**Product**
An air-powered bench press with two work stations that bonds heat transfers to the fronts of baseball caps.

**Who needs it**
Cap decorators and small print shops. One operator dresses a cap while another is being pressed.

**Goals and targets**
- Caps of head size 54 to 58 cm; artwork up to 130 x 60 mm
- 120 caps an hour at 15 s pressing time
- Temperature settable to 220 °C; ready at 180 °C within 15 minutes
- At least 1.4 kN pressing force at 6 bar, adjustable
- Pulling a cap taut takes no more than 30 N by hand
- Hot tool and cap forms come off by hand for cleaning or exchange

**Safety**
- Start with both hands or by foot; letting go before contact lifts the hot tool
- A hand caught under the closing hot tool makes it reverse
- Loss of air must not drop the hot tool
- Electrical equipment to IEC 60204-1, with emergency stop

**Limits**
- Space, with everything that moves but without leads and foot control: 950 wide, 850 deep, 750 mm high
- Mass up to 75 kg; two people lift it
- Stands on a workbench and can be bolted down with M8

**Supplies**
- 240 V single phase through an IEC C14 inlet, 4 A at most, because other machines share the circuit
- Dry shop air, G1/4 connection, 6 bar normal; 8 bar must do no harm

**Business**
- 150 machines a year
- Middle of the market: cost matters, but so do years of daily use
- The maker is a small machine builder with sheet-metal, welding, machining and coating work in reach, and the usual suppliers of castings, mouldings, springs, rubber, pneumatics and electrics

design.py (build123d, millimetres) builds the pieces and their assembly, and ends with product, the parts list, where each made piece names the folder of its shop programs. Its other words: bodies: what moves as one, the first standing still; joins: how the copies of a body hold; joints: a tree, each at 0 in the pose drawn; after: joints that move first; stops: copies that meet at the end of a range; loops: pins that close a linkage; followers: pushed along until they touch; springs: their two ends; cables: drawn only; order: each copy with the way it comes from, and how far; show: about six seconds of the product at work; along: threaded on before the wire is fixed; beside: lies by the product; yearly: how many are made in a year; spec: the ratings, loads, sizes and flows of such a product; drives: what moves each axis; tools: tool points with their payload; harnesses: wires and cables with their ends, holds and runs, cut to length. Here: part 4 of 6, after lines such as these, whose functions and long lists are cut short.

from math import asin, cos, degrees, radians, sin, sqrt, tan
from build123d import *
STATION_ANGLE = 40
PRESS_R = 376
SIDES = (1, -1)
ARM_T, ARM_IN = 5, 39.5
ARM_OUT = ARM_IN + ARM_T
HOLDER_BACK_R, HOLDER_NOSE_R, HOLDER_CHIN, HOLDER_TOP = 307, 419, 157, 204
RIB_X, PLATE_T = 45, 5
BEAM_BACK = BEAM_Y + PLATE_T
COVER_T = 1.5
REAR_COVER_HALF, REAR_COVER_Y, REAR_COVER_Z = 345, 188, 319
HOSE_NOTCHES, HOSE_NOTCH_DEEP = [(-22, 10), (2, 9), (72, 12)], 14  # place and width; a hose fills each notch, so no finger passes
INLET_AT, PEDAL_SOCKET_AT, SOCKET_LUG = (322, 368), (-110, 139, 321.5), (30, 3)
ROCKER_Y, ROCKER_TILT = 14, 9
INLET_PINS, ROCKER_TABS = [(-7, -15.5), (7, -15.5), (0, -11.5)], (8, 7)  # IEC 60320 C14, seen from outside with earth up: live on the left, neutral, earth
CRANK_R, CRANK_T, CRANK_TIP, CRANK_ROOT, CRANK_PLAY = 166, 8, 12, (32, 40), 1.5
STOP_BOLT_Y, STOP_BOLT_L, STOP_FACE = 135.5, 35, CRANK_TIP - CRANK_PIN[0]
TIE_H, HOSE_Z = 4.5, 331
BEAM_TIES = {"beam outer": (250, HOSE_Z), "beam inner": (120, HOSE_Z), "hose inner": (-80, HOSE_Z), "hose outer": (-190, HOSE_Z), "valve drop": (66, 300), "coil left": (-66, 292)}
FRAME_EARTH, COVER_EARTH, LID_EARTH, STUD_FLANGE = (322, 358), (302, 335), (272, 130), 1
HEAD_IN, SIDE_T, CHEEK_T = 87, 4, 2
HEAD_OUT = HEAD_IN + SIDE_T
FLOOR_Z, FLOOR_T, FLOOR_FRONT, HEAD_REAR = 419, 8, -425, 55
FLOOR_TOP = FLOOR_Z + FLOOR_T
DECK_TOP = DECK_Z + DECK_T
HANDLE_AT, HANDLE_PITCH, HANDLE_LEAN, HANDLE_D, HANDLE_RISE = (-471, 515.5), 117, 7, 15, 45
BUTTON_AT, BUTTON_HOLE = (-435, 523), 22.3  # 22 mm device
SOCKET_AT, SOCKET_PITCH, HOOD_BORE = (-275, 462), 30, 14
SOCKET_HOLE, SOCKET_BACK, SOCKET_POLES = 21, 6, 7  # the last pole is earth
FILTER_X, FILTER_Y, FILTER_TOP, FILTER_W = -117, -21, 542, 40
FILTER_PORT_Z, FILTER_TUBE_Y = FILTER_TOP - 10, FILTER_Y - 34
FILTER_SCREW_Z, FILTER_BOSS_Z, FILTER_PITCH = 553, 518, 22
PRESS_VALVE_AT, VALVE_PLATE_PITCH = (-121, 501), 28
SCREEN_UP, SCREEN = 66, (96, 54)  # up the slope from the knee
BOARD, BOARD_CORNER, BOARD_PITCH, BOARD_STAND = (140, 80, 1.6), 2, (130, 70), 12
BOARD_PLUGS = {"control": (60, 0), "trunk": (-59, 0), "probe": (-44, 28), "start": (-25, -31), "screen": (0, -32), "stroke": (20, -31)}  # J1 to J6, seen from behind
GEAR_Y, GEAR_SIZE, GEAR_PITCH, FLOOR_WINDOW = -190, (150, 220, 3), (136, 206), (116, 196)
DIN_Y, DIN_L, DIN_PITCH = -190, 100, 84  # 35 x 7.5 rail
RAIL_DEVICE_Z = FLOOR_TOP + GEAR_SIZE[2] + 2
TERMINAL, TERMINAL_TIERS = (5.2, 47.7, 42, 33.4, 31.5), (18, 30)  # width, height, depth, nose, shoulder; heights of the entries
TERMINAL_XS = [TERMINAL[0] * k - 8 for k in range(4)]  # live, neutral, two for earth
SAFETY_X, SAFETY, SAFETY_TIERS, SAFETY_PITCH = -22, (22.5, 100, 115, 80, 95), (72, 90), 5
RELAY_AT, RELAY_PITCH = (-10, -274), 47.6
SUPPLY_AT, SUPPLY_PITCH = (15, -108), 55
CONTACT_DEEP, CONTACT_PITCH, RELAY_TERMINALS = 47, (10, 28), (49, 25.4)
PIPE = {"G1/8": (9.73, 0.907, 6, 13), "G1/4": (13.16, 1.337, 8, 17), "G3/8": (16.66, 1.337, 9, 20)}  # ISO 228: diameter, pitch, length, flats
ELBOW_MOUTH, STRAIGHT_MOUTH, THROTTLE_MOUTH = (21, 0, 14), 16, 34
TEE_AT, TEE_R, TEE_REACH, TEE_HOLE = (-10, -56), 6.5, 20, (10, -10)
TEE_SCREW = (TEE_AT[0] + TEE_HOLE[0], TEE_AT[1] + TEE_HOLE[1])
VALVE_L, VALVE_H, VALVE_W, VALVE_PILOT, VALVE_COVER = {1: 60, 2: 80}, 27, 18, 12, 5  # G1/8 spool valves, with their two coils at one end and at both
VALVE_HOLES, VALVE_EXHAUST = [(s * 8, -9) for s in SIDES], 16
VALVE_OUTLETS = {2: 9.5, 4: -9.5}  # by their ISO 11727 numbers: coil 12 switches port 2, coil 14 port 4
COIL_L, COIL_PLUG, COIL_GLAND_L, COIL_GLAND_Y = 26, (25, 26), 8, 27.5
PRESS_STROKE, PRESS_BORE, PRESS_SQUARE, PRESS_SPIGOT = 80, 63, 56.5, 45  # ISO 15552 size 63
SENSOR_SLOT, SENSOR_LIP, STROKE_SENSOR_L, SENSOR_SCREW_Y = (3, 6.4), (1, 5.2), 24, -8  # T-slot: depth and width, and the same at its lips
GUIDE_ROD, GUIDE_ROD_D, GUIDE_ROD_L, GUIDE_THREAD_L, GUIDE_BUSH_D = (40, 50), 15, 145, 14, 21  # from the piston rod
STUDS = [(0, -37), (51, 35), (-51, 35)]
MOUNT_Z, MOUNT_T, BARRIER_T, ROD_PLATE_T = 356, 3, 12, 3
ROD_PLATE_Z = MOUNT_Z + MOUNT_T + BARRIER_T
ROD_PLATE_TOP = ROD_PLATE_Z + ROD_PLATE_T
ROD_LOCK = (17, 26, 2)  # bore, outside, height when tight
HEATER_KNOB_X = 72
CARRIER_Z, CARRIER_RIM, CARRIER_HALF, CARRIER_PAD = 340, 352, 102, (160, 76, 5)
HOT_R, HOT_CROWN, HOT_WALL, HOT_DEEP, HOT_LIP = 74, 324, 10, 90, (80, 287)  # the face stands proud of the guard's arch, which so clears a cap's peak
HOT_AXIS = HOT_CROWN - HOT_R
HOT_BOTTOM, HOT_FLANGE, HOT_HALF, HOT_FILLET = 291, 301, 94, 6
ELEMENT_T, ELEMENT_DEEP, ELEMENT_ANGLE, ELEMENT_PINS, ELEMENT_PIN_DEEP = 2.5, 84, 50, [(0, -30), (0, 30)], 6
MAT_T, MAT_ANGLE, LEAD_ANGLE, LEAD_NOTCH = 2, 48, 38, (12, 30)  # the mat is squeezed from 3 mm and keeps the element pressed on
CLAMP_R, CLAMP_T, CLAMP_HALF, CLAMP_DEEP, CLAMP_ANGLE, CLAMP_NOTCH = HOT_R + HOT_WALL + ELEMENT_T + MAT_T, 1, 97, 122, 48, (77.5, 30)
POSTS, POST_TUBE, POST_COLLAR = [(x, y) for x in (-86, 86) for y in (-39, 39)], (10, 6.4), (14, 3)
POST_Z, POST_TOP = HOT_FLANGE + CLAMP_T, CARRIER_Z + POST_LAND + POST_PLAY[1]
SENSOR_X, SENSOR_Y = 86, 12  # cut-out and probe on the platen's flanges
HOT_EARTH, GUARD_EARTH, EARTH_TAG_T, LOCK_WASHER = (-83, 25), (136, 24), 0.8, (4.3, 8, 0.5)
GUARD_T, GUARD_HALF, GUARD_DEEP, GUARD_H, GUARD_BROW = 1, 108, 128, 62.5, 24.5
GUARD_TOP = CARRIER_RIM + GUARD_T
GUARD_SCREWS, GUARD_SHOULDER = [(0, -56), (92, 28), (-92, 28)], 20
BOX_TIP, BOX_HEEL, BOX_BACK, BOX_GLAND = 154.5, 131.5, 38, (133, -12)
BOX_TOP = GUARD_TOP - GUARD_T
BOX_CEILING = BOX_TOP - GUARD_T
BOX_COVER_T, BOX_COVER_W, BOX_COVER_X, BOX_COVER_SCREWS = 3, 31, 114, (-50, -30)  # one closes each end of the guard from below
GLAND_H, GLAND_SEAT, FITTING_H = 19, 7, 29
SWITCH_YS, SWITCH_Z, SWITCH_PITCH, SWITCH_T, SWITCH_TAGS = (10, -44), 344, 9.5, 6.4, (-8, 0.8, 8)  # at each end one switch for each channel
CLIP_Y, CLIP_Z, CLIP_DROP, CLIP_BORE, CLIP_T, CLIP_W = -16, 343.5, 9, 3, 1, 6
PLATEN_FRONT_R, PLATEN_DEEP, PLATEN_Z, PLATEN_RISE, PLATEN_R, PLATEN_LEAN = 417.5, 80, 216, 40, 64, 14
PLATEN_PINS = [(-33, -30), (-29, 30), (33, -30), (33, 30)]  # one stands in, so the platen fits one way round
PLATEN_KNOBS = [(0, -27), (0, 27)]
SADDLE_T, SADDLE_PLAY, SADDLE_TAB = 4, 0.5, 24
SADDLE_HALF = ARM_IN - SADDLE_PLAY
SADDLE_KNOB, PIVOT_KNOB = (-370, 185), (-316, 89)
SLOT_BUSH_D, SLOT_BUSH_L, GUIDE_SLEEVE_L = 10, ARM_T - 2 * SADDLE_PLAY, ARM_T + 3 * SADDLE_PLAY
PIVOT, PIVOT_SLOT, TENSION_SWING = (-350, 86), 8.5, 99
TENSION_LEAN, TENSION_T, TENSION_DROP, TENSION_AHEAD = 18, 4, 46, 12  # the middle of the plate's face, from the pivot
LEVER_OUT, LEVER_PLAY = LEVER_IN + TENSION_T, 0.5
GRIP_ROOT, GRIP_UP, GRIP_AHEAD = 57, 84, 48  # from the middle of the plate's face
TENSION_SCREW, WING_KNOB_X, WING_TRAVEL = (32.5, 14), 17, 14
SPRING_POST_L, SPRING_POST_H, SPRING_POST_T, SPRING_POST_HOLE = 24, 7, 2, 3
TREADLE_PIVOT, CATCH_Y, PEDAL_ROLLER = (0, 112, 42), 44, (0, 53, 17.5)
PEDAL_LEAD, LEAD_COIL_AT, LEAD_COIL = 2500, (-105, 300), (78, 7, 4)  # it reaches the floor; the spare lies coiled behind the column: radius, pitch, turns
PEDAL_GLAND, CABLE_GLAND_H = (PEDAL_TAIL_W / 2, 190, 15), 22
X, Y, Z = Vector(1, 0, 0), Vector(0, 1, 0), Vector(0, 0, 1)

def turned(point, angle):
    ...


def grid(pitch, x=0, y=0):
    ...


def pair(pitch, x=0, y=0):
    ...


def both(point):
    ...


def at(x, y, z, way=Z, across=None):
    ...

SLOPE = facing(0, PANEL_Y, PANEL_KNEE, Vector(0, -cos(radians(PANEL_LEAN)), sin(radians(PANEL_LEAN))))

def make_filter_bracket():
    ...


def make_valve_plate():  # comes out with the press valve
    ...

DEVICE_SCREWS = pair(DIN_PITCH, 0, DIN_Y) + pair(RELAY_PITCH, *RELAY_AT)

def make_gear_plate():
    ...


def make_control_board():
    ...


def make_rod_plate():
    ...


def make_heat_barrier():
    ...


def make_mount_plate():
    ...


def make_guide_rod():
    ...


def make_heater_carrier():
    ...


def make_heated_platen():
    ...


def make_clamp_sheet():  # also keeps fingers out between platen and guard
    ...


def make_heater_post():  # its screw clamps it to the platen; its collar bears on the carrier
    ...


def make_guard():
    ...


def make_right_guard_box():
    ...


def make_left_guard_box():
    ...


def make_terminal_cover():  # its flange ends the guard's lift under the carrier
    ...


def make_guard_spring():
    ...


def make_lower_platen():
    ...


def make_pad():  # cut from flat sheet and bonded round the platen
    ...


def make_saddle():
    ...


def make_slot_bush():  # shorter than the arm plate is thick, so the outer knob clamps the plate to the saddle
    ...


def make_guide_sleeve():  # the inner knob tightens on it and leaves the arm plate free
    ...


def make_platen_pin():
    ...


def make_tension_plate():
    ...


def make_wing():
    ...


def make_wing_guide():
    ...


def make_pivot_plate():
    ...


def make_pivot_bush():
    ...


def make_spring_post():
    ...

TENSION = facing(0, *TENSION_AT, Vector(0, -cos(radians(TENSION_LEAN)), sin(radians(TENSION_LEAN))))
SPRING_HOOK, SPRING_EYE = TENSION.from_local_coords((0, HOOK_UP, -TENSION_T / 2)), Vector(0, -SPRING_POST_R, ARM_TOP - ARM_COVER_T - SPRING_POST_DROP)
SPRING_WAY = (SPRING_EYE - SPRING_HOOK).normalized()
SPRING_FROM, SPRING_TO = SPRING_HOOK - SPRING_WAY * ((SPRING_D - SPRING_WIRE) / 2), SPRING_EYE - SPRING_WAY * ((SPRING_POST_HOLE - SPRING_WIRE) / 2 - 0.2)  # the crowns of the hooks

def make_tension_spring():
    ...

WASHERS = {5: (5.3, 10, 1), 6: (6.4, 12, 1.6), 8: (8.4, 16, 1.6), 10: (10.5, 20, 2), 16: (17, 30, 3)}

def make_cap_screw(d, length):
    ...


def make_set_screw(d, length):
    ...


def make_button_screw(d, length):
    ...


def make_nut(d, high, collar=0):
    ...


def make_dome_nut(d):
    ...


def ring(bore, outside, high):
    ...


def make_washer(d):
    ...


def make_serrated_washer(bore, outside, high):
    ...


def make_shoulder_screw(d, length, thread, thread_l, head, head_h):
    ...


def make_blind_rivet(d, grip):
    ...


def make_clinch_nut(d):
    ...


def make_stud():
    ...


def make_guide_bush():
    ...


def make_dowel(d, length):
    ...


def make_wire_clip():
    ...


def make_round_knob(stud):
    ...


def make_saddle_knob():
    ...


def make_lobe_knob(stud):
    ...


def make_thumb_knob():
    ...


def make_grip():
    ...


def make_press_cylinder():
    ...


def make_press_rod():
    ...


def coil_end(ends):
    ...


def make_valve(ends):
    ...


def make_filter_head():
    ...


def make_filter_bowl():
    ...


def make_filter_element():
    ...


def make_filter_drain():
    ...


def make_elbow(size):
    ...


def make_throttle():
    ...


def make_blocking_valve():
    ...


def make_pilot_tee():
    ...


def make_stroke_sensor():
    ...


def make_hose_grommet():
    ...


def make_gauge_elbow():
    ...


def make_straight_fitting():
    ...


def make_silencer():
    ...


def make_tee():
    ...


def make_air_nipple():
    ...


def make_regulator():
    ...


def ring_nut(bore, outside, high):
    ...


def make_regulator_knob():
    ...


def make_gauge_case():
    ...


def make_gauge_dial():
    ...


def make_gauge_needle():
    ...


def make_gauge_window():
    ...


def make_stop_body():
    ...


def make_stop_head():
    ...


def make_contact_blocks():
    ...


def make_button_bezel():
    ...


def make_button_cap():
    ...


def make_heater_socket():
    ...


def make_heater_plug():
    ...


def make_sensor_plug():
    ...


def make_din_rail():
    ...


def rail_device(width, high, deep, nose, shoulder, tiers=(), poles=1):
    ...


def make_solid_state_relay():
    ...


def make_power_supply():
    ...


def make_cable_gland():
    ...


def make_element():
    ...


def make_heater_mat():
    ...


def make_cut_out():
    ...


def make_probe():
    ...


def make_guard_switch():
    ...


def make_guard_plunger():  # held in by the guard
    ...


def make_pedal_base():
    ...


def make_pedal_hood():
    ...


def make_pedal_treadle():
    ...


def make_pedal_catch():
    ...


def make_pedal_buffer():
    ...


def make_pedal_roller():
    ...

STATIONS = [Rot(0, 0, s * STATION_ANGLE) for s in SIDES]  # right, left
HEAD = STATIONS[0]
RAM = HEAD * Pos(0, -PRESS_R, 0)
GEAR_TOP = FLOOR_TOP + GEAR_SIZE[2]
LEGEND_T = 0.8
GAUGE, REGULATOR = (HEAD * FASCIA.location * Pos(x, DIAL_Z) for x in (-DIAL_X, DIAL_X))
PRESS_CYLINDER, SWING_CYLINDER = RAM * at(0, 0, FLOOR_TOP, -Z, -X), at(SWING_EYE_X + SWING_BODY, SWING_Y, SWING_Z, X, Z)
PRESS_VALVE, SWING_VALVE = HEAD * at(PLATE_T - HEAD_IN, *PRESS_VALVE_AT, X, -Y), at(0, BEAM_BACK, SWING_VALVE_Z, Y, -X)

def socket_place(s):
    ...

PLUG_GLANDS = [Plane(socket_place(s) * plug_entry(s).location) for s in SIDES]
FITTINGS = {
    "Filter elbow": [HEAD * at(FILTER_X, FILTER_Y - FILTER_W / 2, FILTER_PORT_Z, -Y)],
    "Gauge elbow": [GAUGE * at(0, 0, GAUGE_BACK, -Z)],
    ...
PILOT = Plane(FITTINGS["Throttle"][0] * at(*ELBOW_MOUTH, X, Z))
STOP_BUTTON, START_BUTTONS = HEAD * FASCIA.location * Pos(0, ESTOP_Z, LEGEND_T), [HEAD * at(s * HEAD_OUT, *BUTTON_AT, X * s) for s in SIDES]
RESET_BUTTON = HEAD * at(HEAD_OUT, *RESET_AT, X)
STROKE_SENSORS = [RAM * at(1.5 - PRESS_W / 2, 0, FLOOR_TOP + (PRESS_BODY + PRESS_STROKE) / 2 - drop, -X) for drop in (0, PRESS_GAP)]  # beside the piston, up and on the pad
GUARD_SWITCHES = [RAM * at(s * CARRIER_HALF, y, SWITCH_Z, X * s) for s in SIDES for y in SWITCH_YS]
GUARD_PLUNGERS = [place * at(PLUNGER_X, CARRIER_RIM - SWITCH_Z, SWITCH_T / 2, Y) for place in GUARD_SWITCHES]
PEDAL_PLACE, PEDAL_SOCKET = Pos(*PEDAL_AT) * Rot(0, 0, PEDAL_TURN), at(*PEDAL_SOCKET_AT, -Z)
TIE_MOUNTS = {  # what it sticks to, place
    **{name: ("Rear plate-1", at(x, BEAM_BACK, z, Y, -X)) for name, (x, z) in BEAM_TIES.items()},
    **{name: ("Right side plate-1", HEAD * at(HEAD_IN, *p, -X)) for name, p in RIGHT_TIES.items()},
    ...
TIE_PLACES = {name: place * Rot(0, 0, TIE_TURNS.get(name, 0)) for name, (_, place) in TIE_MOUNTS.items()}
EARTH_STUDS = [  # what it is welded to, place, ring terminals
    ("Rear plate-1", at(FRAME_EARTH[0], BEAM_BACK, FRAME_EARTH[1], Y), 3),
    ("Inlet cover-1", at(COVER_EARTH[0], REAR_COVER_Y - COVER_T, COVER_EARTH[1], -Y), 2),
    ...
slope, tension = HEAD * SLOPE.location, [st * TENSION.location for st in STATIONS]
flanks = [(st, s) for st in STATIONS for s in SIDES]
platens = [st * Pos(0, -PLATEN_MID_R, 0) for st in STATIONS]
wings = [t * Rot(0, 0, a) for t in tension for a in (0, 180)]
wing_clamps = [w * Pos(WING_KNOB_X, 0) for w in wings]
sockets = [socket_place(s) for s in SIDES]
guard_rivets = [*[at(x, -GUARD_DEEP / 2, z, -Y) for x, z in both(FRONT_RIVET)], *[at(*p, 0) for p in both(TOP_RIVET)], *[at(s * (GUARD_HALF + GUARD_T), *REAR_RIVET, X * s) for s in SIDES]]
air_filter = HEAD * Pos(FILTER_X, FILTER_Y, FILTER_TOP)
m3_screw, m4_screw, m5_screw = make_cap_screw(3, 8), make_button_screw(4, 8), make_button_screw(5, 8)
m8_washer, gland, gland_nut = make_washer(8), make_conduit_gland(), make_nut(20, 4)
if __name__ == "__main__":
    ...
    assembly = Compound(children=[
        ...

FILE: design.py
        slope * at(0, SCREEN_UP, -BOARD_STAND, -Z, -X) * make_control_board(),  # Control board-1
        *[slope * at(*p, -BOARD_STAND - BOARD[2], -Z) * m3_screw for p in grid(BOARD_PITCH, 0, SCREEN_UP)],  # Board screw
        STOP_BUTTON * Pos(0, 0, -LEGEND_T) * ring(BUTTON_HOLE, 60, LEGEND_T),  # Stop legend-1
        STOP_BUTTON * make_stop_body(),  # Emergency stop body-1
        STOP_BUTTON * make_stop_head(),  # Emergency stop head-1
        STOP_BUTTON * at(0, 0, -LEGEND_T - COVER_T, -Z) * ring_nut(22, 29, 6),  # Emergency stop nut-1
        STOP_BUTTON * make_contact_blocks(),  # Emergency stop contacts-1
        *[p * make_button_bezel() for p in START_BUTTONS],  # Start button bezel
        *[p * make_button_cap() for p in START_BUTTONS],  # Start button cap
        *[p * at(0, 0, -SIDE_T, -Z) * ring_nut(22, 29, 6) for p in START_BUTTONS],  # Start button nut
        *[p * make_contact_blocks() for p in START_BUTTONS],  # Start button contacts
        RESET_BUTTON * make_button_bezel(),  # Reset button bezel-1
        RESET_BUTTON * make_button_cap(),  # Reset button cap-1
        RESET_BUTTON * at(0, 0, -SIDE_T, -Z) * ring_nut(22, 29, 6),  # Reset button nut-1
        RESET_BUTTON * make_contact_blocks(),  # Reset button contacts-1
        GAUGE * make_gauge_case(),  # Gauge case-1
        GAUGE * make_gauge_dial(),  # Gauge dial-1
        GAUGE * make_gauge_needle(),  # Gauge needle-1
        GAUGE * make_gauge_window(),  # Gauge window-1
        GAUGE * at(0, 0, -COVER_T, -Z) * ring_nut(40, 48, 6),  # Gauge nut-1
        REGULATOR * make_regulator(),  # Regulator-1
        REGULATOR * ring_nut(28, 38, 7),  # Regulator nut-1
        REGULATOR * make_regulator_knob(),  # Regulator knob-1
        HEAD * Pos(-HEAD_OUT, FILTER_Y, FILTER_SCREW_Z) * make_filter_bracket(),  # Filter bracket-1
        *[HEAD * at(-HEAD_OUT - COVER_T, *p, -X) * make_button_screw(4, 6) for p in pair(FILTER_PITCH, FILTER_Y, FILTER_SCREW_Z)],  # Filter bracket screw
        *[HEAD * at(FILTER_X + FILTER_W / 2 + COVER_T, *p, X) * m4_screw for p in pair(FILTER_PITCH, FILTER_Y, FILTER_BOSS_Z)],  # Filter screw
        air_filter * make_filter_head(),  # Filter head-1
        air_filter * make_filter_bowl(),  # Filter bowl-1
        air_filter * make_filter_element(),  # Filter element-1
        air_filter * make_filter_drain(),  # Filter drain-1
        FITTINGS["Filter elbow"][0] * make_elbow("G1/4"),  # Filter elbow-1
        FITTINGS["Gauge elbow"][0] * make_gauge_elbow(),  # Gauge elbow-1
        *[p * make_elbow("G1/8") for p in FITTINGS["Elbow"]],  # Elbow
        *[p * make_straight_fitting() for p in FITTINGS["Straight fitting"]],  # Straight fitting
        FITTINGS["Throttle"][0] * make_throttle(),  # Throttle-1
        FITTINGS["Blocking valve"][0] * make_blocking_valve(),  # Blocking valve-1
        PILOT.location * make_pilot_tee(),  # Pilot tee-1
        HEAD * at(-HEAD_OUT, FILTER_TUBE_Y, FILTER_PORT_Z, X) * make_hose_grommet(),  # Hose grommet-1
        *[p * make_silencer() for p in FITTINGS["Silencer"]],  # Silencer
        HEAD * Pos(*TEE_AT, DECK_TOP) * make_tee(),  # Air tee-1
        HEAD * Pos(*TEE_SCREW, DECK_TOP + 2 * TEE_R) * make_cap_screw(3, 16),  # Tee screw-1
        HEAD * at(FILTER_X, FILTER_Y + FILTER_W / 2, FILTER_PORT_Z, Y) * make_air_nipple(),  # Air nipple-1
        PRESS_VALVE * make_valve(1),  # Press valve-1
        *[PRESS_VALVE * Pos(*p, VALVE_W) * make_cap_screw(3, 22) for p in VALVE_HOLES],  # Press valve screw
        PRESS_VALVE * Pos(0, 0, -PLATE_T) * make_valve_plate(),  # Valve plate-1
        *[HEAD * at(-HEAD_OUT, *p, -X) * m4_screw for p in pair(VALVE_PLATE_PITCH, *PRESS_VALVE_AT)],  # Valve plate screw
        HEAD * Pos(0, GEAR_Y, FLOOR_TOP) * make_gear_plate(),  # Gear plate-1
        *[HEAD * at(*p, FLOOR_TOP, -Z) * make_clinch_nut(4) for p in DEVICE_SCREWS],  # Gear clinch nut
        *[HEAD * Pos(*p, GEAR_TOP) * make_button_screw(4, 10) for p in grid(GEAR_PITCH, 0, GEAR_Y)],  # Gear plate screw
        HEAD * Pos(0, DIN_Y, GEAR_TOP) * make_din_rail(),  # Device rail-1
        *[HEAD * Pos(*p, GEAR_TOP + 1) * make_button_screw(4, 6) for p in pair(DIN_PITCH, 0, DIN_Y)],  # Device rail screw
        HEAD * Pos(SAFETY_X, DIN_Y, RAIL_DEVICE_Z) * rail_device(*SAFETY, SAFETY_TIERS, 4),  # Safety relay-1
        *[HEAD * Pos(x, DIN_Y, RAIL_DEVICE_Z) * rail_device(*TERMINAL, TERMINAL_TIERS) for x in TERMINAL_XS[:2]],  # Rail terminal
        *[HEAD * Pos(x, DIN_Y, RAIL_DEVICE_Z) * rail_device(*TERMINAL, TERMINAL_TIERS) for x in TERMINAL_XS[2:]],  # Earth terminal
        *[HEAD * Pos(x, DIN_Y, RAIL_DEVICE_Z) * rail_device(TERMINAL[0], 44, 28, 30, 20) for x in (TERMINAL_XS[-1] + TERMINAL[0], SAFETY_X - (SAFETY[0] + TERMINAL[0]) / 2)],  # Rail end clip
        HEAD * Pos(*RELAY_AT, GEAR_TOP) * make_solid_state_relay(),  # Solid state relay-1
        *[HEAD * Pos(*p, GEAR_TOP + 3) * m4_screw for p in pair(RELAY_PITCH, *RELAY_AT)],  # Relay screw
        HEAD * Pos(*SUPPLY_AT, GEAR_TOP) * make_power_supply(),  # Power supply-1
        *[HEAD * at(*p, FLOOR_TOP, -Z) * make_cap_screw(3, 5) for p in pair(SUPPLY_PITCH, *SUPPLY_AT)],  # Supply screw
        *[p * make_heater_socket() for p in sockets],  # Heater socket
        *[p * Pos(0, s * SOCKET_PITCH / 2, 3) * make_button_screw(3, 8) for p in sockets for s in SIDES],  # Socket screw
        sockets[0] * make_sensor_plug(),  # Sensor plug-1
        sockets[1] * make_heater_plug(),  # Heater plug-1
        *[p.location * gland for p in PLUG_GLANDS],  # Plug gland

        PRESS_CYLINDER * make_press_cylinder(),  # Press cylinder-1
        PRESS_CYLINDER * make_press_rod(),  # Press rod-1
        *[p * make_stroke_sensor() for p in STROKE_SENSORS],  # Stroke sensor
        *[p * Pos(0, SENSOR_SCREW_Y, 4 - SENSOR_SLOT[0]) * make_set_screw(2.5, 4) for p in STROKE_SENSORS],  # Sensor screw
        *[RAM * at(*p, FLOOR_Z, -Z) * make_cap_screw(8, 20) for p in grid((PRESS_SQUARE, PRESS_SQUARE))],  # Press cylinder screw
        RAM * at(*GUIDE_ROD, FLOOR_Z, -Z) * make_guide_bush(),  # Guide bush-1
        RAM * Pos(*GUIDE_ROD, ROD_PLATE_TOP) * make_guide_rod(),  # Guide rod-1
        RAM * at(*GUIDE_ROD, ROD_PLATE_Z, -Z) * make_nut(8, 6.8, 2.4),  # Guide rod nut-1
        RAM * Pos(0, 0, ROD_PLATE_Z) * make_rod_plate(),  # Rod plate-1
        RAM * Pos(0, 0, ROD_PLATE_TOP) * make_serrated_washer(*ROD_LOCK),  # Rod lock washer-1
        RAM * Pos(0, 0, ROD_PLATE_TOP + ROD_LOCK[2]) * make_washer(16),  # Rod washer-1
        *[RAM * p * make_nut(16, 8) for p in (at(0, 0, ROD_PLATE_TOP + ROD_LOCK[2] + WASHERS[16][2]), at(0, 0, ROD_PLATE_Z, -Z))],  # Rod nut
        RAM * Pos(0, 0, MOUNT_Z + MOUNT_T) * make_heat_barrier(),  # Heat barrier-1
        RAM * Pos(0, 0, MOUNT_Z) * make_mount_plate(),  # Mount plate-1
        *[RAM * Pos(*p, MOUNT_Z) * make_stud() for p in STUDS],  # Mount stud
        *[RAM * Pos(*p, ROD_PLATE_TOP) * make_washer(6) for p in STUDS],  # Mount washer
        *[RAM * Pos(*p, ROD_PLATE_TOP + WASHERS[6][2]) * make_dome_nut(6) for p in STUDS],  # Mount nut
        *[RAM * Pos(*p, MOUNT_Z + MOUNT_T) * make_lobe_knob(16) for p in both((HEATER_KNOB_X, 0))],  # Heater knob
        RAM * Pos(0, 0, CARRIER_Z) * make_heater_carrier(),  # Heater carrier-1
        RAM * Pos(0, 0, HOT_AXIS) * make_heated_platen(),  # Heated platen-1
        RAM * Pos(0, 0, HOT_AXIS) * make_element(),  # Heating element-1
        *[RAM * Pos(*p, HOT_CROWN + HOT_WALL - ELEMENT_PIN_DEEP) * make_dowel(3, 10) for p in ELEMENT_PINS],  # Element pin
        RAM * Pos(0, 0, HOT_AXIS) * make_clamp_sheet(),  # Clamp sheet-1
        RAM * Pos(0, 0, HOT_AXIS) * make_heater_mat(),  # Heater mat-1

        *[RAM * Pos(*p, POST_Z) * make_heater_post() for p in POSTS],  # Heater post
        *[RAM * Pos(*p, POST_TOP) * make_washer(6) for p in POSTS],  # Heater washer
        *[RAM * Pos(*p, POST_TOP + WASHERS[6][2]) * make_button_screw(6, 55) for p in POSTS],  # Heater screw
        RAM * Pos(-SENSOR_X, 0, HOT_FLANGE) * make_cut_out(),  # Thermal cut-out-1
        *[RAM * Pos(-SENSOR_X, s * SENSOR_Y, HOT_FLANGE + 0.6) * m3_screw for s in SIDES],  # Cut-out screw
        RAM * Pos(*HOT_EARTH, HOT_FLANGE) * ring(*LOCK_WASHER),  # Earth lock washer-1
        RAM * Pos(*HOT_EARTH, HOT_FLANGE + EARTH_TAG_T + LOCK_WASHER[2]) * m4_screw,  # Platen earth screw-1
        RAM * Pos(SENSOR_X, SENSOR_Y, HOT_FLANGE) * make_probe(),  # Temperature probe-1
        RAM * Pos(SENSOR_X, SENSOR_Y, HOT_FLANGE + 5) * make_cap_screw(3, 12),  # Probe screw-1
        *[p * make_guard_switch() for p in GUARD_SWITCHES],  # Guard switch
        *[p * make_guard_plunger() for p in GUARD_PLUNGERS],  # Guard plunger
        *[p * Pos(*q, SWITCH_T) * make_cap_screw(2, 12) for p in GUARD_SWITCHES for q in pair(SWITCH_PITCH)],  # Switch screw
        *[RAM * at(s * CARRIER_HALF, CLIP_Y, CLIP_Z, X * s) * make_wire_clip() for s in SIDES],  # Wire clip
        *[RAM * at(s * (CARRIER_HALF + CLIP_T), CLIP_Y, CLIP_Z, X * s) * make_button_screw(3, 6) for s in SIDES],  # Clip screw
        RAM * Pos(0, 0, GUARD_TOP) * make_guard(),  # Guard-1
        RAM * Pos(0, 0, GUARD_TOP) * make_right_guard_box(),  # Right guard box-1
        RAM * Pos(0, 0, GUARD_TOP) * make_left_guard_box(),  # Left guard box-1
        *[RAM * Pos(s * BOX_COVER_X, 0, GUARD_TOP) * make_terminal_cover() for s in SIDES],  # Terminal cover
        *[RAM * at(s * BOX_COVER_X, BOX_BACK, GUARD_TOP + z, Y) * make_button_screw(3, 4) for s in SIDES for z in BOX_COVER_SCREWS],  # Terminal cover screw
        *[RAM * Pos(0, 0, GUARD_TOP) * p * make_blind_rivet(4, 2 * GUARD_T) for p in guard_rivets],  # Guard rivet
        *[RAM * Pos(*p, BOX_TOP) * gland for p in both(BOX_GLAND)],  # Guard gland
        *[RAM * at(*p, BOX_CEILING, -Z, Y) * gland_nut for p in both(BOX_GLAND)],  # Gland nut
        *[RAM * Pos(*p, CARRIER_RIM) * make_shoulder_screw(6, GUARD_SHOULDER, 5, 9.5, 10, 4.5) for p in GUARD_SCREWS],  # Guard screw
        *[RAM * Pos(*p, GUARD_TOP) * make_guard_spring() for p in GUARD_SCREWS],  # Guard spring

        *[p * Pos(0, 0, PLATEN_Z) * make_lower_platen() for p in platens],  # Lower platen
        *[st * Pos(0, -PLATEN_FRONT_R, PLATEN_Z + PLATEN_RISE - PLATEN_R) * make_pad() for st in STATIONS],  # Pad
        *[p * Pos(0, 0, HOLDER_TOP) * make_saddle() for p in platens],  # Saddle
        *[st * at(s * (SADDLE_HALF - SADDLE_T), *SADDLE_KNOB, X * -s) * make_clinch_nut(6) for st, s in flanks],  # Saddle clinch nut
        *[p * Pos(*q, HOLDER_TOP + SADDLE_T) * make_platen_pin() for p in platens for q in PLATEN_PINS],  # Platen pin
        *[p * at(*q, HOLDER_TOP, -Z) * make_lobe_knob(25) for p in platens for q in PLATEN_KNOBS],  # Platen knob
        *[st * at(s * ARM_IN, *SADDLE_KNOB, X * s) * make_slot_bush() for st, s in zip(STATIONS, SIDES)],  # Slot bush
        *[st * at(-s * SADDLE_HALF, *SADDLE_KNOB, X * -s) * make_guide_sleeve() for st, s in zip(STATIONS, SIDES)],  # Guide sleeve
        *[st * at(s * (ARM_OUT if s == outer else SADDLE_HALF + GUIDE_SLEEVE_L), *SADDLE_KNOB, X * s) * make_saddle_knob() for st, outer in zip(STATIONS, SIDES) for s in SIDES],  # Saddle knob
        *[st * at(s * ARM_OUT, *PIVOT_KNOB, X * s) * make_round_knob(25) for st, s in flanks],  # Pivot knob
        *[st * at(x, *PIVOT, X) * make_pivot_plate() for st in STATIONS for x in (ARM_IN - SADDLE_T, -ARM_IN)],  # Pivot plate
        *[st * at(s * (ARM_IN - SADDLE_T), *PIVOT_KNOB, X * -s) * make_clinch_nut(6) for st, s in flanks],  # Pivot clinch nut
        *[st * at(s * ARM_IN, *PIVOT, X * s) * make_pivot_bush() for st, s in flanks],  # Pivot bush
        *[st * at(s * (ARM_IN - SADDLE_T), *PIVOT, X * -s) * make_cap_screw(5, 25) for st, s in flanks],  # Pivot screw
        *[st * at(s * (LEVER_OUT + LEVER_PLAY), *PIVOT, X * s) * make_washer(5) for st, s in flanks],  # Pivot washer
        *[st * at(s * (LEVER_OUT + LEVER_PLAY + WASHERS[5][2]), *PIVOT, X * s) * make_nut(5, 4.7, 1.5) for st, s in flanks],  # Pivot nut
        *[t * make_tension_plate() for t in tension],  # Tension plate
        *[t * at(s * GRIP_ROOT, GRIP_UP, GRIP_AHEAD, Y, X * s) * make_grip() for t in tension for s in SIDES],  # Grip
        *[w * Pos(0, 0, -TENSION_T) * make_wing() for w in wing_clamps],  # Wing
        *[w * make_thumb_knob() for w in wing_clamps],  # Wing knob
        *[w * Pos(TENSION_SCREW[0], 0, -TENSION_T) * make_wing_guide() for w in wings],  # Wing guide
        *[w * Pos(TENSION_SCREW[0], s * TENSION_SCREW[1]) * make_button_screw(4, 10) for w in wings for s in SIDES],  # Wing guide screw
        *[st * at(*(SPRING_EYE - X * SPRING_POST_T / 2), X) * make_spring_post() for st in STATIONS],  # Spring post
        *[st * at(*SPRING_FROM, SPRING_WAY, X.cross(SPRING_WAY)) * make_tension_spring() for st in STATIONS],  # Tension spring

        PEDAL_PLACE * make_pedal_base(),  # Pedal base-1
        PEDAL_PLACE * make_pedal_hood(),  # Pedal hood-1
        PEDAL_PLACE * make_pedal_treadle(),  # Pedal treadle-1
        PEDAL_PLACE * make_pedal_catch(),  # Pedal catch-1
        PEDAL_PLACE * make_pedal_buffer(),  # Pedal buffer-1
        PEDAL_PLACE * at(*PEDAL_ROLLER, X) * make_pedal_roller(),  # Pedal roller-1
        PEDAL_PLACE * at(*PEDAL_GLAND, X) * make_cable_gland(),  # Pedal gland-1
    ])


def made(material, finish, *names, **more):
    return {name: {"folder": name.lower().replace(" ", "_"), "material": material, "finish": finish, **more} for name in names}


def bought(what, *names, **more):
    return {name: {"bought": what, **more} for name in names}


def unit(what, *parts, **more):
    """The pieces of a bought unit, each as (name, material, finish, grams, threads ...)."""
    return {name: {"bought": what, "material": material, "finish": finish, "grams": grams, **more, **({"threads": threads} if threads else {})} for name, material, finish, grams, *threads in parts}


def male(d, pitch, z0, z1):
    return {"male": True, "d": d, "pitch": pitch, "from": [0, 0, z0], "to": [0, 0, z1]}


def female(d, pitch, start, depth, way=Z):
    return {"male": False, "d": d, "pitch": pitch, "from": list(start), "to": list(Vector(*start) + way * depth)}


def nipple(size):
    d, pitch, length, _ = PIPE[size]
    return male(d, pitch, 0, -length)


def port(size, start, way):
    d, pitch, length, _ = PIPE[size]
    return female(d, pitch, start, length + 1, way)


def copies(name, last, first=1):
    return [f"{name}-{k}" for k in range(first, last + 1)]


def on(station, x, y, z):
    """A point or direction of a station (1 right, -1 left); the head stands over the right one."""
    return list(turned((x, y, z), station * STATION_ANGLE))


def put(way, travel, *items):
    """One step for each item (a copy or a list of copies), all from the same side."""
    return [{"put": [item] if isinstance(item, str) else item, "from": list(way), "travel": travel} for item in items]


def led(path, *items):
    """As put, along several straight moves from the place outward."""
    return [{"put": [item] if isinstance(item, str) else item, "path": [list(move) for move in path]} for item in items]


def group(name, first, *steps):
    return {"group": name, "steps": [{"put": [first] if isinstance(first, str) else first}, *steps]}


def joined(how, one, *others):
    return [[one, other, how] for other in others]


def slide(name, carrier, point, axis, span, **more):
    return {"name": name, "type": "slide", "on": carrier, "moves": name, "at": list(point), "axis": list(axis), "range": span, **more}


def hinge(name, carrier, point, axis, span=None, **more):
    return {"name": name, "type": "hinge", "on": carrier, "moves": name, "at": list(point), "axis": list(axis), **({"range": span} if span else {}), **more}


def station_steps(n, st):
    """Tensioner and platen of station number n."""
    ends, face, fore = [(2 * n - 1, on(st, 1, 0, 0)), (2 * n, on(st, -1, 0, 0))], Vector(*on(st, *TENSION.z_dir)), on(st, 0, -1, 0)
    two = lambda name: copies(name, 2 * n, 2 * n - 1)
    return [
        *[group(f"pivot plate {k}", f"Pivot plate-{k}", *put(-Vector(*out), 10, f"Pivot clinch nut-{k}")) for k, out in ends],
        group(f"tensioner {n}", f"Tension plate-{n}", *put(-face, 60, two("Wing"), two("Wing guide")), *put(face, 20, copies("Wing guide screw", 4 * n, 4 * n - 3), two("Wing knob")),
              *[step for k, out in ends for step in (*put(-Vector(*out), 30, f"Pivot bush-{k}", f"@pivot plate {k}", f"Pivot screw-{k}"), *put(out, 50, f"Pivot washer-{k}", f"Pivot nut-{k}", f"Grip-{k}"))]),
        *put(fore, 90, f"@tensioner {n}"),
        *[step for k, out in ends for step in put(out, 40, f"Pivot knob-{k}")],
        *put(on(st, 0, -1, 1), 50, f"Tension spring-{n}"),
        group(f"saddle {n}", f"Saddle-{n}", *[step for k, out in ends for step in put(-Vector(*out), 10, f"Saddle clinch nut-{k}")]),
        group(f"platen {n}", f"Lower platen-{n}", *put(Z, 60, f"Pad-{n}"), *put(-Z, 40, copies("Platen pin", 4 * n, 4 * n - 3), f"@saddle {n}", two("Platen knob"))),
        *put(Z, 50, f"@platen {n}"), *put(on(st, st, 0, 0), 40, f"Slot bush-{n}"), *put(on(st, -st, 0, 0), 40, f"Guide sleeve-{n}"),
        *[step for k, out in ends for step in put(out, 40, f"Saddle knob-{k}")]]


def hot(x, y, z):
    """A point of the heater, from the piston rod."""
    return on(1, x, y - PRESS_R, z)


def element_lead(y):
    x, z = turned((0, CLAMP_R - MAT_T), 45)
    return hot(x, y, HOT_AXIS + z)


def end(copy, by, point, out, **more):
    return {"on": copy, "by": by, "at": list(point), "out": list(out), **more}


def placed(copy, by, place, point, way, **more):
    """An end at a point of a placed piece; its wires stand along the piece's x, or its y if they leave along x."""
    mouth = Plane(place * at(*point, way))
    return end(copy, by, mouth.origin, mouth.z_dir, **{"row": list(mouth.x_dir), **more})


def header(name):
    return {"board": "Control board-1", "ref": f"J{list(BOARD_PLUGS).index(name) + 1}"}


def terminal(k, side, tier):
    """An entry of terminal k (live, neutral, earth, earth), at the rear (1) or the front (-1)."""
    copy = f"Rail terminal-{k}" if k < 3 else f"Earth terminal-{k - 2}"
    return placed(copy, "ferrule", HEAD, (TERMINAL_XS[k - 1], DIN_Y + side * TERMINAL[1] / 2, RAIL_DEVICE_Z + TERMINAL_TIERS[tier]), Y * side)


def safety_row(side, tier, *names):
    y, z = DIN_Y + side * SAFETY[1] / 2, RAIL_DEVICE_Z + SAFETY_TIERS[tier]
    return placed("Safety relay-1", "ferrule", HEAD, (SAFETY_X, y, z), Y * side, pins={name: on(1, SAFETY_X + SAFETY_PITCH * (k - 1.5), y, z) for k, name in enumerate(names) if name})


def supply_row(y):
    return placed("Power supply-1", "ferrule", HEAD, (SUPPLY_AT[0] + 36, SUPPLY_AT[1] + y, GEAR_TOP + 17.5), X, pitch=7.6)


def relay_screw(k):
    """A terminal of the solid state relay: 0 and 1 control it, 2 and 3 carry the load."""
    x, y = grid(RELAY_TERMINALS, *RELAY_AT)[k]
    return placed("Solid state relay-1", "fork M3" if k < 2 else "fork M4", HEAD, (x, y, GEAR_TOP + 15), X if k < 2 else -X, row=list(Z))


def socket_back(s, *pins):
    place = Plane(socket_place(s))
    spots = {str(k): list(place.from_local_coords(turned((5.5, 0, -SOCKET_BACK), 360 / SOCKET_POLES * k))) for k in pins}
    middle = sum((Vector(*p) for p in spots.values()), Vector()) / len(pins)
    return end(f"Heater socket-{SIDES.index(s) + 1}", "screw", middle, -place.z_dir, pins=spots)


def contact_screws(copy, place, x, s):
    """The upper (1) or lower (-1) screws of a button's contact blocks."""
    return placed(copy, "ferrule", place, (x, s * CONTACT_PITCH[1] / 2, -CONTACT_DEEP), -Z, pitch=CONTACT_PITCH[0])


def valve_coil(copy, place, ends=1, s=1):
    return placed(copy, "screw", place, (s * (coil_end(ends) + COIL_GLAND_L), COIL_GLAND_Y, VALVE_W / 2), X * s, pitch=2)


def inlet_tab(x, y):
    return end("Mains inlet-1", "spade 4.8", (INLET_AT[0] - x, REAR_COVER_Y - 26, INLET_AT[1] + y), -Y)


def rocker_tab(pole, side):
    """The live (1) or neutral (-1) pole of the mains switch, at its outlet (1) or inlet (-1)."""
    return inlet_tab(-pole * ROCKER_TABS[0] / 2, ROCKER_Y + side * ROCKER_TABS[1] / 2)


def earth_ring(k, angle, level=0):
    place = Plane(EARTH_STUDS[k - 1][1] * Rot(0, 0, angle)).offset(STUD_FLANGE + level * EARTH_TAG_T)
    return end(f"Earth stud-{k}", "ring M4", place.origin, place.x_dir, row=list(place.z_dir))


def tied(d, *names, way=1):
    """The holds of a bundle d across on those tie mounts."""
    places = {name: Plane(TIE_PLACES[name]).offset(TIE_H + d / 2) for name in names}
    return {name: {"tie": f"Tie mount-{list(TIE_MOUNTS).index(name) + 1}", "at": list(p.origin), "along": list(p.x_dir * way)} for name, p in places.items()}


def signal(net, start, finish, colour, amps=0.01, size="0.25 mm2 flex"):
    return [net, start, finish, f"{size} {colour}", amps]


def sleeved(*via):
    return {"via": list(via), "cover": "sleeve"}


def loom(name, ends, holds, runs, wires):
    """A harness in the head; the points of its runs are the head's own."""
    lay = lambda run: {**run, "via": lay(run["via"])} if isinstance(run, dict) else [on(1, *p) if isinstance(p, tuple) else p for p in run]
    return {"name": name, "after": OPEN_HEAD, "ends": ends, "holds": holds, "runs": [lay(run) for run in runs], "wires": wires}


def link(name, after, net, kind, start, finish, *way, **more):
    """A single mains wire."""
    return {"name": name, "after": after, "ends": {"a": start, "b": finish}, "runs": [["a", *way, "b"]], "wires": [[net, "a.1", "b.1", kind, *([] if kind == EARTH else [3])]], **more}


def guard_switch(n):
    place = GUARD_SWITCHES[n - 1] * Pos(0, -9.3, SWITCH_T / 2)
    return placed(f"Guard switch-{n}", "solder", place, (0, 0, 0), -Y, pins={name: list((place * Pos(x, 0)).position) for name, x in zip(("COM", "NO"), SWITCH_TAGS)})


def heater_lead(name, s, length, loop, ends, runs, wires):
    """A plug, its metal conduit down to the guard, and the two guard switches of that side (1 right, -1 left).

    Platen and carrier are wired on the bench while they lie open. The wires are led out through the gland as the guard goes on, and the plug is fitted last.
    """
    k = SIDES.index(s) + 1
    entry, grip = PLUG_GLANDS[k - 1], (GLAND_SEAT + GLAND_H) / 2
    return {
        "name": name, "after": f"Plug gland-{k}",
        "ends": {"plug": end(f"Heater socket-{k}", f"heavy-duty {SOCKET_POLES}", entry.offset(-HOOD_BORE).origin, entry.z_dir, drawn=f"{PLUGS[k - 1]}-1", amps=10, fitted_in_place=True, keyed="coding pins"),
                 **{f"switch {c}": {**guard_switch(2 * k - 2 + c), "after": f"Clip screw-{k}"} for c in CHANNELS}, **ends},
        "holds": {"hood": {"by": f"Plug gland-{k}", "at": list(entry.offset(grip).origin), "along": list(entry.z_dir)},
                  "gland": {"by": f"Guard gland-{k}", "at": hot(s * BOX_GLAND[0], BOX_GLAND[1], BOX_TOP + grip), "along": [0, 0, -1]},
                  "clip": {"by": f"Wire clip-{k}", "at": hot(s * (CARRIER_HALF + CLIP_T + CLIP_BORE / 2), CLIP_Y, CLIP_Z - CLIP_DROP), "along": list(-TO_FRONT), "after": f"Clip screw-{k}"}},
        "runs": [["plug", HOOD_BORE + grip, "hood"], {"via": ["hood", length, *[on(1, *p) for p in loop], "gland"], "cover": "grey conduit 13"},
                 ["gland", 92, hot(s * 128, -18, 322), hot(s * 114, -32, 328), "clip", 42, hot(s * 106, 2, 324), "switch 1"],
                 ["clip", 80, hot(s * 113, -6, 326), hot(s * 113, -25, 316), hot(s * 106, -42, 320), "switch 2"], *runs],
        "wires": [*[[net, f"plug.{2 * c + pin}", f"switch {c}.{tag}", f"0.25 mm2 PTFE 600 V {colour}", 0.05]
                    for c, (*nets, colour) in CHANNELS.items() for pin, tag, net in zip((1, 2), ("COM", "NO"), nets[k:])],
                  ["PE", "plug.7", "earth.1", "0.75 mm2 PTFE 600 V green-yellow"], *wires]}


def lead_coil():
    """The spare of the pedal's lead, as a flat spiral on the bench."""
    r, pitch, turns = LEAD_COIL
    return [list(Vector(*LEAD_COIL_AT, 2.5) + Vector(*turned((r - pitch * k / 8, 0), 45 * k))) for k in range(8 * turns - 1)]


def hose_notch(k):
    """The middle of a notch in the rear cover."""
    x, wide = HOSE_NOTCHES[k]
    return [x, BEAM_BACK + HOSE_NOTCH_DEEP - wide / 2, REAR_COVER_Z + COVER_T / 2]


def mouth(name, k=1):
    """The hose end in a push-in fitting."""
    straight = {"Straight fitting": STRAIGHT_MOUTH, "Swing throttle": THROTTLE_MOUTH}.get(name)
    return placed(f"{name}-{k}", "fitting", FITTINGS[name][k - 1], *(((0, 0, straight), Z) if straight else (ELBOW_MOUTH, X)))


def tee_mouth(way):
    return placed("Air tee-1", "fitting", HEAD, Vector(*TEE_AT, DECK_TOP + TEE_R) + way * TEE_REACH, way)


def hose(name, after, start, finish, *way, kind=None, **more):
    return {"name": name, "after": after, "ends": {"a": start, "b": finish}, "runs": [["a", *way, "b"]], "cables": [{**(kind or AIR_HOSE), "from": "a", "to": "b"}], **more}


STEEL, STAINLESS, ALUMINIUM, SHEET = "mild steel S235", "stainless steel 304", "aluminium 6061-T6", "steel DC01"
TURNING_STEEL = "free-cutting steel 11SMnPb30"
BLACK, SILVER, ZINC = "#1b1b1d paint", "#d2d4d6 paint", "zinc steel"
NAMED_STATIONS = [(1, 1, "right"), (2, -1, "left")]
NAMED_WINGS = [(2 * n - (s > 0), st, s, name) for n, st, name in NAMED_STATIONS for s in SIDES]
TO_RIGHT, TO_FRONT = Vector(*on(1, 1, 0, 0)), Vector(*on(1, 0, -1, 0))
OFF_SLOPE = Vector(*on(1, *SLOPE.z_dir))
FLANKS = [(1, TO_RIGHT), (2, -TO_RIGHT)]
PLUGS = ("Sensor plug", "Heater plug")
PEDAL = ["Pedal base-1", "Pedal hood-1", "Pedal buffer-1", "Pedal roller-1", "Pedal treadle-1", "Pedal catch-1"]
HEAD_TIE_MOUNTS = copies("Tie mount", len(TIE_MOUNTS), len(BEAM_TIES) + 1)
AIR_HOSE, PILOT_HOSE = {"kind": "black PU hose 6x4", "d": 6}, {"kind": "black PU hose 4x2.5", "d": 4}
MAINS = [("L", "live", "brown", 3), ("N", "neutral", "blue", 3), ("PE", "earth", "green-yellow", 0)]  # net, name, colour, amps
LIVE, NEUTRAL, EARTH = (f"1 mm2 flex {colour}" for _, _, colour, _ in MAINS)
OPEN_HEAD = "Start button contacts-2"  # the last piece before the panel closes the head
BOARD_LOOP = [(74, -392, 594), (72, -372, 618), (62, -345, 618), (52, -352, 592), (52, -400, 580)]  # the service loop of trunk and control loom, beside the cylinder
VALVE_PORTS = [port("G1/8", (x, s * VALVE_H / 2, VALVE_W / 2), Y * -s) for s, xs in ((1, VALVE_OUTLETS.values()), (-1, (VALVE_EXHAUST, 0, -VALVE_EXHAUST))) for x in xs]
PRESS_NEWTONS, SWING_NEWTONS = 1870, 295  # at 6 bar
COIL_AMPS, PILOT_AMPS = 0.125, 0.042  # a coil of the swing valve, and one of the press valve
CHANNELS = {c: (f"S{c}1", f"STOP{c}", f"GUARD{c}", f"S{c}2", colour) for c, colour in ((1, "white"), (2, "grey"))}  # the nets from the safety relay by stop button, right and left guard switch back to it
LOCKED_THREADS = {"Kingpin-1": ["Kingpin screw-1"], "Crank-1": ["Crank pin-1"], "Slider-1": ["Link screw-1"], "Rail block-1": copies("Slider screw", 4),
                  "Press cylinder-1": copies("Press cylinder screw", 4), "Heater carrier-1": copies("Guard screw", 3), "Heated platen-1": copies("Heater screw", 4),
                  **{f"Swing stop-{n}": [f"Swing stop screw-{n}", f"Stop bolt-{n}"] for n in (1, 2)}, **{f"Lower platen-{n}": copies("Platen pin", 4 * n, 4 * n - 3) for n in (1, 2)}}

product = {
    "name": "Pneumatic two-station cap heat press",
    "yearly": 150,
    "pieces": {
        **made(STEEL, BLACK, "Base plate", "Column", "Column web", "Column cap", "Inner arm plate", "Outer arm plate", "Arm cover", "Spring post", "Column rib", "Rear plate", "Bar gusset", "Carrying bar", "Lid lug", "Cylinder lug", "Socket lug", "Cover post", "Lid"),
        **made(STEEL, BLACK, "Head floor", "Head deck", "Bulkhead", "Right side plate", "Left side plate", "Saddle", "Pivot plate"),
        **made(STEEL, BLACK, "Crank", threads=[female(8, 1.25, (0, CRANK_R, 0), CRANK_T)]),
        **made("structural steel S355", BLACK, "Hub"),
        **made("steel C45", "blackened steel", "Kingpin", "Seal sleeve"),
        **made(STEEL, ZINC, "Kingpin washer", "Guide plate", "Link", "Valve plate", "Wing", "Swing stop"),
        **made("structural steel S355", ZINC, "Tension plate"),  # the cold-forming grade S355MC
        **made(TURNING_STEEL, ZINC, "Cylinder post", "Pivot bush", "Slot bush", "Guide sleeve"),
        **made(TURNING_STEEL, ZINC, "Crank pin", threads=[male(8, 1.25, 0, CRANK_T)]),
        **made(TURNING_STEEL, ZINC, "Platen pin", threads=[male(5, 0.8, 8, 16)]),
        **made(SHEET, SILVER, "Rear cover", "Inlet cover", "Inlet shield", "Top cover", "Front panel", "Vent baffle", "Cheek"),
        **made(SHEET, BLACK, "Crank hood"),
        **made(SHEET, ZINC, "Filter bracket"),
        **made("aluminium 5052-H32", "aluminium", "Rating plate", "Badge", "Gear plate"),
        **made(ALUMINIUM, "aluminium", "Slider", "Heater carrier", "Wing guide"),
        **made(ALUMINIUM, "aluminium", "Lower platen", threads=[female(5, 0.8, (*p, 0), 11) for p in PLATEN_PINS]),
        **made(ALUMINIUM, "dark grey paint", "Heated platen"),  # a PTFE non-stick coat
        **made(STAINLESS, "stainless steel", "Rod plate", "Mount plate", "Clamp sheet", "Heater post", "Guard", "Right guard box", "Left guard box", "Terminal cover"),
        **made("stainless spring steel 301", "stainless steel", "Guard spring"),
        **made(STAINLESS, "stainless steel", "Guide rod", threads=[male(8, 1.25, -2, -GUIDE_THREAD_L)]),
        **made("spring steel", "copper", "Tension spring"),
        **made("G10 laminate", "#9fd6bd plastic", "Heat barrier"),
        **made("silicone", "#3a3a3b plastic", "Pad"),  # silicone foam
        **made("PET", "#47443f plastic", "Overlay"),
        **made("PET", "white plastic", "Head sign"),
        **made("FR4", "green plastic", "Control board"),

        **bought("ISO4762 M2x12", "Switch screw"),
        **bought("ISO4026 M2.5x4", "Sensor screw"),
        **bought("ISO4762 M3x5", "Supply screw"),  # the supply allows 2 mm of screw in its base
        **bought("ISO4762 M3x8", "Rail screw", "Board screw", "Cut-out screw"),
        **bought("ISO4762 M3x12", "Probe screw"),
        **bought("ISO4762 M3x16", "Tee screw"),
        **bought("ISO4762 M3x22", "Swing valve screw", "Press valve screw"),
        **bought("ISO4762 M3x30", "Slider screw"),
        **bought("ISO4762 M4x16", "Hood screw"),
        **bought("ISO4762 M5x25", "Pivot screw", finish=ZINC),
        **bought("ISO4762 M8x16", "Swing stop screw", finish=ZINC),
        **bought("ISO4762 M8x20", "Press cylinder screw"),
        **bought("ISO4762 M12x30", "Kingpin screw"),
        **bought("ISO7380 M3x4", "Terminal cover screw", finish=ZINC),
        **bought("ISO7380 M3x6", "Clip screw", finish=ZINC),
        **bought("ISO7380 M3x8", "Socket screw", finish=ZINC),
        **bought("ISO7380 M4x6", "Device rail screw", "Filter bracket screw", finish=ZINC),
        **bought("ISO7380 M4x8", "Filter screw", "Relay screw", "Platen earth screw", finish=ZINC),
        **bought("ISO7380 M4x10", "Gear plate screw", "Wing guide screw", finish=ZINC),
        **bought("ISO7380 M4x8", "Valve plate screw", finish="blackened steel"),
        **bought("ISO7380 M5x8", "Lid screw", "Cover screw", "Lower panel screw", finish="blackened steel"),
        **bought("ISO7380 M5x8", "Rear cover screw", finish=ZINC),
        **bought("ISO7380 M5x10", "Upper panel screw", finish=ZINC),
        **bought("ISO7380 M6x16", "Handle screw"),
        **bought("ISO7380 M6x55", "Heater screw", finish="stainless steel"),  # A2, which carries little heat up
        **bought("ISO4017 M8x16", "Guide plate bolt"),
        **bought("ISO4035 M6", "Stop bolt nut"),
        **bought("ISO4035 M10x1.25", "Swing rod nut"),
        **bought("ISO4035 M16x1.5", "Rod nut"),
        **bought("ISO7040 M5", "Pivot nut"),
        **bought("ISO7040 M8", "Guide rod nut"),
        **bought("DIN1587 M6", "Mount nut"),
        **bought("DIN1587 M8", "Foot nut"),
        **bought("DIN1587 M10", "Post nut"),
        **bought("ISO7089 M5", "Pivot washer"),
        **bought("ISO7089 M6", "Mount washer"),
        **bought("ISO7089 M6", "Heater washer", finish="stainless steel"),
        **bought("ISO7089 M8", "Foot washer", "Guide plate washer"),
        **bought("ISO7089 M10", "Post washer"),
        **bought("ISO7089 M16", "Rod washer"),
        **bought("DIN6799 6", "Crank pin clip", flexible=True),
        **bought("ISO2338 3x10", "Element pin"),
        **bought("ISO2338 4x20", "Rail stop pin"),
        **bought("CLINCH M4", "Gear clinch nut"),
        **bought("CLINCH M5", "Cover clinch nut", "Panel clinch nut"),
        **bought("CLINCH M6", "Pivot clinch nut", "Saddle clinch nut"),
        **bought("STANDOFF M3x12", "Board standoff"),
        **bought("STANDOFF M4x14", "Hood standoff"),
        **bought("STUD M6x25", "Mount stud"),
        **bought("blind rivet 3.2 x 8", "Rating rivet", material="aluminium", finish="aluminium", grams=0.3, set=True),
        **bought("blind rivet 3.2 x 10", "Badge rivet", material="aluminium", finish="aluminium", grams=0.3, set=True),
        **bought("blind rivet 4 x 6, stainless", "Guard rivet", material=STAINLESS, finish="stainless steel", grams=0.9, set=True),
        **unit("shoulder screw 6 x 20, M5, ISO 7379, 12.9", ("Guard screw", "steel", ZINC, 8, male(5, 0.8, 0, -9.5))),
        **unit("shoulder screw 8 x 10, M6, ISO 7379, 12.9", ("Link screw", "steel", "blackened steel", 11, male(6, 1, 0, -11))),
        **unit("stop bolt M6 x 35, hardened head with a sunk buffer", ("Stop bolt", "steel", "blackened steel", 10, male(6, 1, 0, -STOP_BOLT_L))),  # its polyurethane buffer is drawn pressed flush
        **unit("rubber foot with stud 32 x 15, M8 x 14, 40 kg", ("Foot", "rubber", "black rubber", 26, male(8, 1.25, 0, 14))),
        **unit("round knob 30, M6 x 16 stud", ("Saddle knob", "PA6 and steel", "black plastic", 12, male(6, 1, 0, -16))),
        **unit("round knob 30, M6 x 25 stud", ("Pivot knob", "PA6 and steel", "black plastic", 14, male(6, 1, 0, -25))),
        **unit("lobe knob 37, M6 x 16 stud", ("Heater knob", "bakelite and steel", "black plastic", 20, male(6, 1, 0, -16))),
        **unit("lobe knob 37, M6 x 25 stud", ("Platen knob", "bakelite and steel", "black plastic", 22, male(6, 1, 0, -25))),
        **unit("fluted thumb knob 14, M4 x 8 stud", ("Wing knob", "PA6 and steel", "black plastic", 2.5, male(4, 0.7, 0, -8))),
        **unit("flat push-on grip 68, for bar 13 x 4", ("Grip", "PVC", "#2c2b2e plastic", 22)),
        **unit("loop handle 117, M6", ("Handle", "PA6-GF30", "black plastic", 52, *[female(6, 1, (0, s * HANDLE_PITCH / 2, 0), 13) for s in SIDES])),
        **unit("taper roller bearing 30210, 50 x 90 x 21.75", ("Lower bearing cone", "bearing steel 100Cr6", "steel", 360), ("Lower bearing cup", "bearing steel 100Cr6", "steel", 180)),
        **unit("taper roller bearing 30208, 40 x 80 x 19.75", ("Upper bearing cone", "bearing steel 100Cr6", "steel", 280), ("Upper bearing cup", "bearing steel 100Cr6", "steel", 140)),
        **unit("precision lock nut M40 x 1.5, 58 x 14, radial screws", ("Pivot lock nut", "steel", "blackened steel", 140, female(40, 1.5, (0, 0, 0), 14))),
        **unit("oiled felt ring 70 x 90 x 12", ("Lower seal", "felt", "grey felt", 11)),  # the hub slides down over it
        **unit("rotary shaft seal 60 x 80 x 8, type A, nbr", ("Upper seal", "rubber", "black rubber", 38)),
        **unit("cone lubricating nipple, M6 x 1, 7 across flats", ("Grease nipple", "steel", ZINC, 3.1, male(6, 1, 0, -5.5))),
        **unit("capacitor-discharge stud M4 x 12, stainless A2-50", ("Earth stud", STAINLESS, "stainless steel", 1, male(4, 0.7, 1.5, 12))),
        **unit("serrated flange nut M4, class 8, zinc plated", ("Earth nut", "steel", ZINC, 1.3, female(4, 0.7, (0, 0, 0), 4.6))),
        **unit("toothed lock washer M4, DIN 6798 A", ("Earth lock washer", "stainless spring steel 301", "stainless steel", 0.1)),
        **unit("toothed lock washer M16, DIN 6798 A, yellow zinc", ("Rod lock washer", "spring steel", "brass", 2.7)),
